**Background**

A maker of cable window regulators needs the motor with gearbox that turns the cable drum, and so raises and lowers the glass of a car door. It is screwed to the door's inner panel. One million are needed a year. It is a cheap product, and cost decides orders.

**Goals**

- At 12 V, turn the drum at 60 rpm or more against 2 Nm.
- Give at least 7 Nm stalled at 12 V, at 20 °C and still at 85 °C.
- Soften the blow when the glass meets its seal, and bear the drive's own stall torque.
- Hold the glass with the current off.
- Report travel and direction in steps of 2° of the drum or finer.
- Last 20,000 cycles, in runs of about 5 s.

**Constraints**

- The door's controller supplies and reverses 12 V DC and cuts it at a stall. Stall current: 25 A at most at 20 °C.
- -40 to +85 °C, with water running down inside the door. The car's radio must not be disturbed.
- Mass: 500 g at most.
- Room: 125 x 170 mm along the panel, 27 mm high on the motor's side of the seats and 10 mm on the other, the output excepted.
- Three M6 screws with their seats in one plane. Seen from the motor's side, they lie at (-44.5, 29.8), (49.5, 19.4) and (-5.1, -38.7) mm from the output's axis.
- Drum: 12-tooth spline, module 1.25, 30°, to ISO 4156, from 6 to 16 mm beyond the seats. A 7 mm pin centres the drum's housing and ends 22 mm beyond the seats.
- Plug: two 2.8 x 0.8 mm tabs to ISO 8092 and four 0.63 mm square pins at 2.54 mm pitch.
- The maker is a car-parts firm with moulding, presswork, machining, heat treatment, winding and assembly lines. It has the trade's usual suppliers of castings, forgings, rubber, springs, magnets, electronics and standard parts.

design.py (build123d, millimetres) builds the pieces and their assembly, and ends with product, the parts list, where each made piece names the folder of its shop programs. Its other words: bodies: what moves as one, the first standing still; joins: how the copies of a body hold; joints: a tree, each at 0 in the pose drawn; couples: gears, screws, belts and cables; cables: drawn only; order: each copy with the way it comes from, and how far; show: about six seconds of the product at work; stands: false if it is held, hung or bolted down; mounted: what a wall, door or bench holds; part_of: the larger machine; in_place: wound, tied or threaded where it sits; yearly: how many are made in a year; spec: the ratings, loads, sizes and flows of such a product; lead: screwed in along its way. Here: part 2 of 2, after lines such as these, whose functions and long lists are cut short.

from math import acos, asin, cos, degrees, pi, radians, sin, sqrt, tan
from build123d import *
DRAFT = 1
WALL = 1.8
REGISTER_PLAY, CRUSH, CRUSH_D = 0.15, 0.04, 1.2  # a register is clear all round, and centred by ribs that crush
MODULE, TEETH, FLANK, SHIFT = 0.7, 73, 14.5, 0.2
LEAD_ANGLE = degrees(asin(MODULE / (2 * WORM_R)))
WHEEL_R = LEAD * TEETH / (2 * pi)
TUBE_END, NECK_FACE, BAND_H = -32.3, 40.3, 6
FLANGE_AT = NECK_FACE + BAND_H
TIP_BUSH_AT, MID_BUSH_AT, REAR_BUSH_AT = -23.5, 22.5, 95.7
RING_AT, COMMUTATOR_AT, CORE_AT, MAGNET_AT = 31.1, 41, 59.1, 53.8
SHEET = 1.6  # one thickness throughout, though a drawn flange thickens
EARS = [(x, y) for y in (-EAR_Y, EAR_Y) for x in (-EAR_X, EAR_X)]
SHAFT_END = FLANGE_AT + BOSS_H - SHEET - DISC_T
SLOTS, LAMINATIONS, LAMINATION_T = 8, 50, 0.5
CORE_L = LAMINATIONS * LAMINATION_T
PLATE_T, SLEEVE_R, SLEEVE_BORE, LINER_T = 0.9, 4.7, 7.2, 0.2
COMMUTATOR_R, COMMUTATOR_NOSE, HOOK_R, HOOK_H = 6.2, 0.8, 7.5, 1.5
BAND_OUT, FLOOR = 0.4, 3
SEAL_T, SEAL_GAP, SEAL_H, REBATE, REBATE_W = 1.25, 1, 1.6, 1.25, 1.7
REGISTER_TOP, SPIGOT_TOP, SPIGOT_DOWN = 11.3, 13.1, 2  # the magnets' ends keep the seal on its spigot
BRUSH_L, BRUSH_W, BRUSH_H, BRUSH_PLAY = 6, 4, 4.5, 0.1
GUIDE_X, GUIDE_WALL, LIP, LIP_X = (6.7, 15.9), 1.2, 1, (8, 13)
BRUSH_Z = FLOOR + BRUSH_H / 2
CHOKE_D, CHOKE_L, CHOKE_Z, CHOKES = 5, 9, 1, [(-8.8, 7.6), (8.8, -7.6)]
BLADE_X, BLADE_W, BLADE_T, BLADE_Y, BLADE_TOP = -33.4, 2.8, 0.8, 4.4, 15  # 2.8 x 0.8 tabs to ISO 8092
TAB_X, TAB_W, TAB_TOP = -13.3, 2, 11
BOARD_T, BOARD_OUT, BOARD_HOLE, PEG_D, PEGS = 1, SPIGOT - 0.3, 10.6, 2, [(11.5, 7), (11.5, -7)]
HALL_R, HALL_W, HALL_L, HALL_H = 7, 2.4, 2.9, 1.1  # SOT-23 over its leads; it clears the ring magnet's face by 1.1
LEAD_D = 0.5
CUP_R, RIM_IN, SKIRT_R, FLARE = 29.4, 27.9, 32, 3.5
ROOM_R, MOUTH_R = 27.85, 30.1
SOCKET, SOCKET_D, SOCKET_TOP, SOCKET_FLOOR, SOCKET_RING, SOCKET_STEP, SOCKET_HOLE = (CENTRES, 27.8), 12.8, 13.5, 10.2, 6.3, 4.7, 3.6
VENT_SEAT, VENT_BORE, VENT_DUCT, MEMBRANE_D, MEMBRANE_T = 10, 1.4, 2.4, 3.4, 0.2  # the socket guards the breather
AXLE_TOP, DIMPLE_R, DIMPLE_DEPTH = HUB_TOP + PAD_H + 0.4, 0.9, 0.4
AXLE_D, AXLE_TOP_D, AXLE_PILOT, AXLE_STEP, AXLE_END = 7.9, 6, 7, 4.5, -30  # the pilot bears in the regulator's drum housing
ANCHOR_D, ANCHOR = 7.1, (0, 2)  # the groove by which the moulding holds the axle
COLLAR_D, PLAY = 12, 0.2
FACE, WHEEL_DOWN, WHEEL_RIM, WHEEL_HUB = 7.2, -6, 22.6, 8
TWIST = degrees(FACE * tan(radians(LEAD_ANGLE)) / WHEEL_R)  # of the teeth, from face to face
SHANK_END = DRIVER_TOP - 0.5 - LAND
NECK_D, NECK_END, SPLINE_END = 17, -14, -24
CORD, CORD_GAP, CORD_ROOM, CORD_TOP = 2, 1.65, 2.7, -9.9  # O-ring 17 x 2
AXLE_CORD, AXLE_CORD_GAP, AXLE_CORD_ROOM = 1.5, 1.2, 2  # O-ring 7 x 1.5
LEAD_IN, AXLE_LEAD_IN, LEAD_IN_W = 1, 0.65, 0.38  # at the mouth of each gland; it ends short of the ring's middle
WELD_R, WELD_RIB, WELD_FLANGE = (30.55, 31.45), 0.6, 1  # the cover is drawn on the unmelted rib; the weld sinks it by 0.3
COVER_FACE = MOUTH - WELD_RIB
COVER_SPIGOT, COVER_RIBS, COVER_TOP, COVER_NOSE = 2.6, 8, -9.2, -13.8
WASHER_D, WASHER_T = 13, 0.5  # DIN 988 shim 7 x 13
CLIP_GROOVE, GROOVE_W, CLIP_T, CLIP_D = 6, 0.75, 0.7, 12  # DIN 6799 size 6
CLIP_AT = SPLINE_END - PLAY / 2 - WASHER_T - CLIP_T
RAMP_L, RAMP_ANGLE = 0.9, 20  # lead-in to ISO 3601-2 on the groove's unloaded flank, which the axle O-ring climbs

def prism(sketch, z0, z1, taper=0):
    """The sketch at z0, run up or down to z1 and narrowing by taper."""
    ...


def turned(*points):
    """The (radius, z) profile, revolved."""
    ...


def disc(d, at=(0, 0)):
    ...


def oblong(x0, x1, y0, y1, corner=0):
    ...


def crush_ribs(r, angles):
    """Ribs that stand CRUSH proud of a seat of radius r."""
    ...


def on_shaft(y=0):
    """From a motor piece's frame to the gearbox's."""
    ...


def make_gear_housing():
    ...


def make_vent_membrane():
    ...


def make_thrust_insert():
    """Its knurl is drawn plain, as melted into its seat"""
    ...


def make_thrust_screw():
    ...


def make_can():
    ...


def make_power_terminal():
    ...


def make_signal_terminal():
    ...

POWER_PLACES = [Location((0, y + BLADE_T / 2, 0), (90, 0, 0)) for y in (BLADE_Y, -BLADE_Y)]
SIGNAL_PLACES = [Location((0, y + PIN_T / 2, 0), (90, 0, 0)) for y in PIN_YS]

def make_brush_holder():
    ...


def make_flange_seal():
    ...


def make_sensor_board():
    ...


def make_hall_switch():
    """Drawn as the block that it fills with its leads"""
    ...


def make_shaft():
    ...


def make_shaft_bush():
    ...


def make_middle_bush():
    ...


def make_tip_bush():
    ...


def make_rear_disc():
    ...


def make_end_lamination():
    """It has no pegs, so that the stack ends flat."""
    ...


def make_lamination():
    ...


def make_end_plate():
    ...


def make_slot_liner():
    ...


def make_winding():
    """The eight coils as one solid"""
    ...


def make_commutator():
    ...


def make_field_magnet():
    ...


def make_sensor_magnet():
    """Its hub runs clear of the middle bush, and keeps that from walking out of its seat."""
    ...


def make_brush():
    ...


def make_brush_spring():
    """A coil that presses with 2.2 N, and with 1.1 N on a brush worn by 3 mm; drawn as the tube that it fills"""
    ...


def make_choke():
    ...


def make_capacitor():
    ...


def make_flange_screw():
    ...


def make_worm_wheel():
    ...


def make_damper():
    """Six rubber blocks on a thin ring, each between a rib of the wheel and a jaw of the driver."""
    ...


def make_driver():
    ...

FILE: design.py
def make_gear_cover():
    gland, floor, lip = NECK_D / 2 + CORD_GAP, CORD_TOP - CORD_ROOM, NECK_D / 2 + PLAY
    spigot, crown, under, flange = MOUTH_R - REGISTER_PLAY, COVER_FACE + COVER_SPIGOT, COVER_FACE - WALL, COVER_FACE - WELD_FLANGE
    with BuildPart() as p:
        add(turned((gland + LEAD_IN_W, COVER_TOP), (gland + WALL, COVER_TOP), (gland + WALL + 0.4, COVER_FACE), (spigot - WALL, COVER_FACE), (spigot - WALL + 0.1, crown),
                   (spigot - 0.4, crown), (spigot, crown - 0.8), (spigot, COVER_FACE), (SKIRT_R - 0.15, COVER_FACE), (SKIRT_R - 0.2, flange), (spigot, flange), (spigot - 0.8, under),
                   (gland + WALL + 0.3, under), (gland + WALL, COVER_NOSE), (lip, COVER_NOSE), (lip, floor), (gland, floor), (gland, COVER_TOP - LEAD_IN)))
        add([prism(rib, COVER_FACE, crown - 0.9, DRAFT) for rib in crush_ribs(MOUTH_R, range(0, 360, 360 // COVER_RIBS))])
        with PolarLocations(0, COVER_RIBS):
            add(prism(oblong(gland + 1, spigot - 1, -0.6, 0.6), under, under - 1.2))
    return p.part


def make_o_ring():
    with BuildPart() as p:
        Torus((NECK_D + CORD) / 2, CORD / 2)
    return p.part


def make_axle_o_ring():
    with BuildPart() as p:
        Torus((AXLE_PILOT + AXLE_CORD) / 2, AXLE_CORD / 2)
    return p.part

def axle_profile(stock=0, grooves=True):
    """(radius, z); stock is left for grinding on the shank and the pilot."""
    r, top, pilot, c = AXLE_D / 2 + stock, AXLE_TOP_D / 2, AXLE_PILOT / 2 + stock, 0.4
    flank = CLIP_AT + GROOVE_W
    ramp = [(pilot - RAMP_L * tan(radians(RAMP_ANGLE)), flank), (pilot, flank + RAMP_L)]
    notch = [(pilot, CLIP_AT), (CLIP_GROOVE / 2, CLIP_AT), (CLIP_GROOVE / 2, flank), *ramp] if grooves else []
    anchor = [(r, ANCHOR[0]), (ANCHOR_D / 2, ANCHOR[0]), (ANCHOR_D / 2, ANCHOR[1]), (r, ANCHOR[1])] if grooves else []
    return [(0, AXLE_END), (pilot - 1.5 * c, AXLE_END), (pilot, AXLE_END + 4 * c), *notch, (pilot, SHANK_END - 2 * c), (r, SHANK_END), *anchor,
            (r, AXLE_STEP - 1.6), (top, AXLE_STEP), (top, AXLE_TOP - c), (top - c, AXLE_TOP), (DIMPLE_R, AXLE_TOP), (0, AXLE_TOP - DIMPLE_DEPTH)]


def make_axle():
    return turned(*axle_profile())


def make_thrust_washer():
    return prism(disc(WASHER_D) - disc(AXLE_PILOT + 0.1), 0, WASHER_T)


def make_clip():
    with BuildPart() as p:
        with BuildSketch():
            Circle(CLIP_D / 2)
            Circle(CLIP_GROOVE / 2, mode=Mode.SUBTRACT)
            add(oblong(-0.44 * CLIP_GROOVE, 0.44 * CLIP_GROOVE, 0, CLIP_D), mode=Mode.SUBTRACT)
        extrude(amount=CLIP_T)
    return p.part


GEARBOX = Location((0, 0, -AXLE_END))
OUTPUT = GEARBOX * Rot(0, 0, -TWIST / 2)
MOTOR = GEARBOX * on_shaft()
HOLDER = GEARBOX * on_shaft(NECK_FACE)
CORE_PLACES = [MOTOR * Location((0, 0, CORE_AT + k * LAMINATION_T), k * 360 / SLOTS) for k in range(LAMINATIONS)]

if __name__ == "__main__":
    can, holder, seal = make_can(), make_brush_holder(), make_flange_seal()
    lamination, end_plate, liner, magnet = make_lamination(), make_end_plate(), make_slot_liner(), make_field_magnet()
    power, signal, brush, spring, choke = make_power_terminal(), make_signal_terminal(), make_brush(), make_brush_spring(), make_choke()
    screw, hall = make_flange_screw(), make_hall_switch()
    assembly = Compound(children=[
        GEARBOX * make_gear_housing(),  # Gear housing-1
        GEARBOX * make_axle(),  # Axle-1
        GEARBOX * Pos(*SOCKET, VENT_SEAT) * make_vent_membrane(),  # Vent membrane-1
        OUTPUT * make_worm_wheel(),  # Worm wheel-1
        OUTPUT * Pos(0, 0, WHEEL_DOWN) * make_damper(),  # Damper-1
        GEARBOX * Pos(0, 0, SPLINE_END + AXLE_CORD_ROOM / 2) * make_axle_o_ring(),  # Axle O-ring-1
        OUTPUT * make_driver(),  # Driver-1
        GEARBOX * Pos(0, 0, CORD_TOP - CORD_ROOM / 2) * make_o_ring(),  # O-ring-1
        GEARBOX * make_gear_cover(),  # Gear cover-1
        GEARBOX * Pos(0, 0, CLIP_AT + CLIP_T) * make_thrust_washer(),  # Thrust washer-1
        GEARBOX * Pos(0, 0, CLIP_AT) * make_clip(),  # Clip-1
        MOTOR * Location((0, 0, TUBE_END), (180, 0, 0)) * make_thrust_insert(),  # Thrust insert-1
        MOTOR * Location((0, 0, TUBE_END), (180, 0, 0)) * make_thrust_screw(),  # Thrust screw-1
        MOTOR * Pos(0, 0, TIP_BUSH_AT) * make_tip_bush(),  # Tip bush-1
        MOTOR * Pos(0, 0, MID_BUSH_AT) * make_middle_bush(),  # Middle bush-1
        MOTOR * Pos(0, 0, REAR_BUSH_AT) * make_shaft_bush(),  # Shaft bush-1
        MOTOR * Pos(0, 0, SHAFT_END) * make_rear_disc(),  # Rear disc-1
        MOTOR * make_shaft(),  # Shaft-1
        *[place * lamination for place in CORE_PLACES[:-1]],  # Lamination
        CORE_PLACES[-1] * make_end_lamination(),  # End lamination-1
        MOTOR * Location((0, 0, CORE_AT), (180, 0, 180 / SLOTS)) * end_plate,  # End plate-1

        MOTOR * Location((0, 0, CORE_AT + CORE_L), 180 / SLOTS) * end_plate,  # End plate-2
        *[MOTOR * Location((0, 0, CORE_AT - PLATE_T), k * 360 / SLOTS) * liner for k in range(SLOTS)],  # Slot liner
        MOTOR * Pos(0, 0, CORE_AT - PLATE_T) * make_winding(),  # Winding-1
        MOTOR * Pos(0, 0, COMMUTATOR_AT) * make_commutator(),  # Commutator-1
        MOTOR * Pos(0, 0, RING_AT) * make_sensor_magnet(),  # Sensor magnet-1
        HOLDER * holder,  # Brush holder-1
        *[HOLDER * place * power for place in POWER_PLACES],  # Power terminal
        *[HOLDER * place * signal for place in SIGNAL_PLACES],  # Signal terminal
        *[HOLDER * Location((0, 0, BRUSH_Z), a) * brush for a in (180, 0)],  # Brush
        *[HOLDER * Location((0, 0, BRUSH_Z), a) * Location((GUIDE_X[1], 0, 0), (0, -90, 0)) * spring for a in (180, 0)],  # Brush spring
        *[HOLDER * Pos(x, y, CHOKE_Z) * choke for x, y in CHOKES],  # Choke
        HOLDER * Location((TAB_X, 0, TAB_TOP + LEAD_D / 2), (90, 0, 0)) * make_capacitor(),  # Capacitor-1
        HOLDER * Location((0, 0, -SPIGOT_DOWN), (180, 0, 0)) * make_sensor_board(),  # Sensor board-1
        *[HOLDER * Location((0, 0, -SPIGOT_DOWN - BOARD_T), (180, 0, a)) * Pos(HALL_R, 0, 0) * hall for a in (45, -45)],  # Hall switch
        *[HOLDER * Pos(0, 0, z) * seal for z in (-SEAL_H, SPIGOT_TOP - SEAL_H)],  # Flange seal
        *[MOTOR * Location((0, 0, MAGNET_AT), a) * magnet for a in (0, 180)],  # Field magnet
        MOTOR * Pos(0, 0, FLANGE_AT) * can,  # Can-1
        *[MOTOR * Pos(x, y, FLANGE_AT + SHEET) * screw for x, y in EARS],  # Flange screw
    ])


def spot(frame, *point):
    return list((frame * Pos(*point)).position)


def copies(name, count):
    return [f"{name}-{k + 1}" for k in range(count)]


def made(folder, material, finish, **more):
    return {"folder": folder, "material": material, "finish": finish, **more}


def put(way, travel, *names):
    return [{"put": [name], "from": way, "travel": travel} for name in names]

def lead(*points):
    """A wire in the brush holder, through (x, y, z, direction) in the holder's frame."""
    return {"d": 0.8, "finish": "copper", "through": [["frame", spot(HOLDER, *p[:3]), spot(Location((0, 0, 0), HOLDER.orientation), *p[3])] for p in points]}


REAR, FRONT, ABOVE, BELOW = [0, 1, 0], [0, -1, 0], [0, 0, 1], [0, 0, -1]
STACK, LINERS = [*copies("Lamination", LAMINATIONS - 1), "End lamination-1"], copies("Slot liner", SLOTS)
TERMINALS = copies("Power terminal", 2) + copies("Signal terminal", 4)
CHOKE_TOP, BRUSH_TOP, PIGTAIL_X = CHOKE_Z + CHOKE_L, FLOOR + BRUSH_H, COMMUTATOR_R + BRUSH_L - 1.5
UP, DOWN = (0, 0, 1), (0, 0, -1)

product = {
    "name": "Car window lift motor with worm gearbox",
    "yearly": 1000000,
    "part_of": "car door window regulator",
    "stands": False,
    "mounted": ["Gear housing-1"],
    "pieces": {
        "Gear housing": made("gear_housing", "PBT-GF30", "black plastic"),
        "Gear cover": made("gear_cover", "PBT-GF30", "black plastic"),  # a black grade that lets the welding laser through
        "Worm wheel": made("worm_wheel", "acetal (POM)", "white plastic"),
        "Damper": made("damper", "rubber NBR", "black rubber"),
        "Driver": made("driver", "PA6-GF30", "#d8d2bc plastic"),
        "Axle": made("axle", "bolt steel 23MnB4", "zinc steel"),
        "Can": made("can", "steel DC01", "#7d848f zinc steel"),
        "Shaft": made("shaft", "steel C45", "steel"),
        "Shaft bush": made("shaft_bush", "sintered bronze", "bronze"),
        "Middle bush": made("middle_bush", "sintered bronze", "bronze"),
        "Tip bush": made("tip_bush", "sintered bronze", "bronze"),
        "Rear disc": made("rear_disc", "spring steel", "steel"),
        "Lamination": made("lamination", "electrical steel M400-50A", "steel"),
        "End lamination": made("end_lamination", "electrical steel M400-50A", "steel"),
        "End plate": made("end_plate", "PA6-GF30", "#d8d2bc plastic"),
        "Brush holder": made("brush_holder", "PBT-GF30", "#a9b566 plastic"),
        "Power terminal": made("power_terminal", "brass C260", "tin"),
        "Signal terminal": made("signal_terminal", "brass C260", "tin"),
        "Brush spring": made("brush_spring", "spring steel", "steel"),
        "Flange seal": made("flange_seal", "rubber NBR", "black rubber"),
        "Sensor board": made("sensor_board", "FR4", "green plastic"),
        "Slot liner": {"bought": "slot insulation paper 0.2 mm", "material": "card", "finish": "white plastic", "grams": 0.1},  # aramid paper
        "Winding": {"bought": "enamelled copper wire 0.45 mm, 8 coils of 23 turns", "material": "copper", "finish": "copper", "grams": 26},
        "Commutator": {"bought": "hook commutator, 8 bars, 12.4 x 8.05 x 10.2", "material": "copper", "finish": "copper", "grams": 4},  # copper bars on phenolic
        "Field magnet": {"bought": "ferrite arc magnet 36.7 x 25.6 x 35.5", "material": "ferrite", "finish": "dark grey plastic", "grams": 26},
        "Sensor magnet": {"bought": "bonded ferrite ring magnet 16 x 9.85 x 4 with hub, two poles on its face", "material": "ferrite", "finish": "dark grey plastic", "grams": 2},
        "Brush": {"bought": "copper-graphite brush 4 x 4.5 x 6 with lead", "material": "graphite", "finish": "#4a3830 plastic", "grams": 0.5},
        "Choke": {"bought": "rod choke 5 x 9, 1 uH 12 A, 1 mm wire", "material": "copper", "finish": "copper", "grams": 1.1},  # wire on a ferrite rod
        "Capacitor": {"bought": "axial ceramic suppression capacitor 470 nF 50 V", "finish": "#c9a23a plastic", "grams": 0.1},
        "Hall switch": {"bought": "latching Hall switch in SOT-23 housing", "finish": "black plastic", "grams": 0.01},
        "O-ring": {"bought": "ORING 17x2", "material": "rubber NBR"},
        "Axle O-ring": {"bought": "ORING 7x1.5", "material": "rubber NBR"},
        "Vent membrane": {"bought": "self-adhesive ePTFE vent membrane 3.4 x 0.2", "finish": "black plastic", "grams": 0.01},
        "Thrust insert": {"bought": "INSERT M4x6", "finish": "brass"},
        "Thrust screw": {"bought": "ISO4026 M4x8", "finish": "zinc steel"},  # hardened to 45H, with a flat point
        "Thrust washer": {"bought": "DIN 988 shim washer 7 x 13 x 0.5", "material": "stainless steel 304", "finish": "stainless", "grams": 0.4},
        "Clip": {"bought": "DIN6799 6", "finish": "stainless"},
        "Flange screw": {"bought": "TAPPING 3.5x10", "finish": "zinc steel"},
    },
    "bodies": {
        "frame": ["Gear housing-1"],
        "rotor": ["Shaft-1", *STACK, "End plate-1", "End plate-2", *LINERS, "Winding-1", "Commutator-1", "Sensor magnet-1"],
        "output": ["Worm wheel-1", "Damper-1", "Driver-1"],
    },
    "joins": [
        ["Gear housing-1", "Axle-1", "overmould"],
        *[[name, "Gear housing-1", "press"] for name in ("Tip bush-1", "Middle bush-1")],
        ["Vent membrane-1", "Gear housing-1", "glue"],
        ["Thrust insert-1", "Gear housing-1", "press"],  # pressed in hot, so that the plastic flows into its knurl
        ["Thrust screw-1", "Thrust insert-1", "glue"],  # a thread adhesive keeps the setting and seals the hole
        ["Gear cover-1", "Gear housing-1", "weld"],  # by laser through the thin flange, until the housing's rib has sunk
        ["Clip-1", "Axle-1", "snap"],
        ["Shaft bush-1", "Can-1", "press"],  # each bush goes in on a mandrel that keeps its bore to size
        *[[name, "Can-1", "glue"] for name in copies("Field magnet", 2)],
        *[[a, b, "press"] for a, b in zip(STACK, STACK[1:])],  # interlocked by their pegs
        *[[name, "Shaft-1", "press"] for name in (*STACK, "Commutator-1")],
        ["Sensor magnet-1", "Shaft-1", "glue"],  # set by a gauge from the shaft's rear end
        ["Winding-1", "Commutator-1", "weld"],
        *[["Brush holder-1", name, "overmould"] for name in TERMINALS],
        *[[name, "Brush holder-1", "glue"] for name in copies("Choke", 2)],
        *[["Capacitor-1", name, "solder"] for name in TERMINALS[:2]],
        *[["Sensor board-1", name, "solder"] for name in TERMINALS[2:]],
        *[[name, "Sensor board-1", "solder"] for name in copies("Hall switch", 2)],
    ],
    "joints": [
        {"name": "motor", "type": "hinge", "on": "frame", "moves": "rotor", "at": spot(MOTOR, 0, 0, 0), "axis": REAR},
        {"name": "output", "type": "hinge", "on": "frame", "moves": "output", "at": spot(GEARBOX, 0, 0, 0), "axis": [0, 0, 1]},
    ],
    "couples": [{"follows": "output", "drive": "motor", "ratio": -1 / TEETH, "between": ["Worm wheel-1", "Shaft-1"]}],
    "cables": [  # the chokes' and brushes' own leads, welded to each other and to the tabs; drawn as ending on the chokes
        lead((TAB_X, BLADE_Y + BLADE_T / 2, CHOKE_TOP, (0, 1, 0)), (CHOKES[0][0] - 1, CHOKES[0][1], CHOKE_TOP, DOWN)),
        lead((CHOKES[0][0] + 1, CHOKES[0][1] - 1, CHOKE_TOP, UP), (-PIGTAIL_X, 0, BRUSH_TOP, DOWN)),
        lead((TAB_X, -BLADE_Y - BLADE_T / 2, CHOKE_TOP, (0, -1, 0)), (0, -9.5, CHOKE_TOP, (1, 0, 0)), (CHOKES[1][0] - 1, CHOKES[1][1], CHOKE_TOP, DOWN)),
        lead((CHOKES[1][0] + 1, CHOKES[1][1] + 1, CHOKE_TOP, UP), (PIGTAIL_X, 0, BRUSH_TOP, DOWN)),
    ],
    "order": [
        {"group": "brush set", "steps": [
            {"put": TERMINALS}, *put(REAR, 25, "Brush holder-1"),
            {"put": ["Brush spring-1"], "path": [[11, 0, 0], [0, 15, 0]]}, {"put": ["Brush-1"], "path": [[8.5, 0, 0], [0, 15, 0]]},
            {"put": ["Brush spring-2"], "path": [[-11, 0, 0], [0, 15, 0]]}, {"put": ["Brush-2"], "path": [[-8.5, 0, 0], [0, 15, 0]]},
            *put(REAR, 15, "Choke-1", "Choke-2", "Capacitor-1", "Flange seal-2"), *put(FRONT, 10, "Flange seal-1")]},
        {"group": "core", "steps": put(REAR, 5, *STACK)},  # turned, stacked and interlocked under the blanking die, then pressed on as one
        {"group": "sensor set", "steps": [{"put": ["Sensor board-1"]}, *put(FRONT, 10, *copies("Hall switch", 2))]},
        {"group": "armature", "steps": [
            {"put": ["Shaft-1"]}, *put(REAR, 70, "Commutator-1", "End plate-1", "@core", "End plate-2"), {"put": LINERS, "from": REAR, "travel": 50},
            {"put": ["Winding-1"], "in_place": "wound"},
            *put(FRONT, 95, "@brush set"),  # a loading sleeve parts the brushes, until the commutator pushes it out through the floor
            *put(FRONT, 95, "@sensor set", "Sensor magnet-1")]},  # the board's four joints are lacquered after soldering
        {"group": "stator", "steps": [{"put": ["Can-1"]}, *put(FRONT, 65, "Rear disc-1", "Shaft bush-1", "Field magnet-1", "Field magnet-2")]},
        {"put": ["Axle-1"]},
        *put(ABOVE, 50, "Gear housing-1", "Vent membrane-1"),
        *put(FRONT, 12, "Thrust insert-1"),
        *put(REAR, 85, "Tip bush-1", "Middle bush-1", "@armature", "@stator"),
        {"put": copies("Flange screw", 4), "from": REAR, "travel": 70},
        *put(FRONT, 12, "Thrust screw-1"),
        {"put": ["Worm wheel-1"], "from": BELOW, "travel": 40, "lead": 2 * pi * WHEEL_R / tan(radians(LEAD_ANGLE)), "at": spot(GEARBOX, 0, 0, 0)},
        *put(BELOW, 40, "Damper-1", "Driver-1", "O-ring-1", "Gear cover-1", "Axle O-ring-1", "Thrust washer-1"),  # gear and rings are greased; the grease is no piece
        *put(FRONT, 15, "Clip-1"),
    ],
    "show": [{"move": {"motor": 180 * TEETH}, "seconds": 3, "steady": True}, {"move": {"motor": 0}, "seconds": 3, "steady": True}],
    "spec": {"volts": 12, "grams": 450, "use": "vehicle", "celsius": [-40, 85], "rpm": 92 * TEETH,
             "work": [{"drive": "motor", "by": "motor", "out": "output", "travel": 360 / TEETH, "newtons": 9000, "rated": 300}],
             "loads": [{"joint": "output", "newton_metres": 9}]},
}
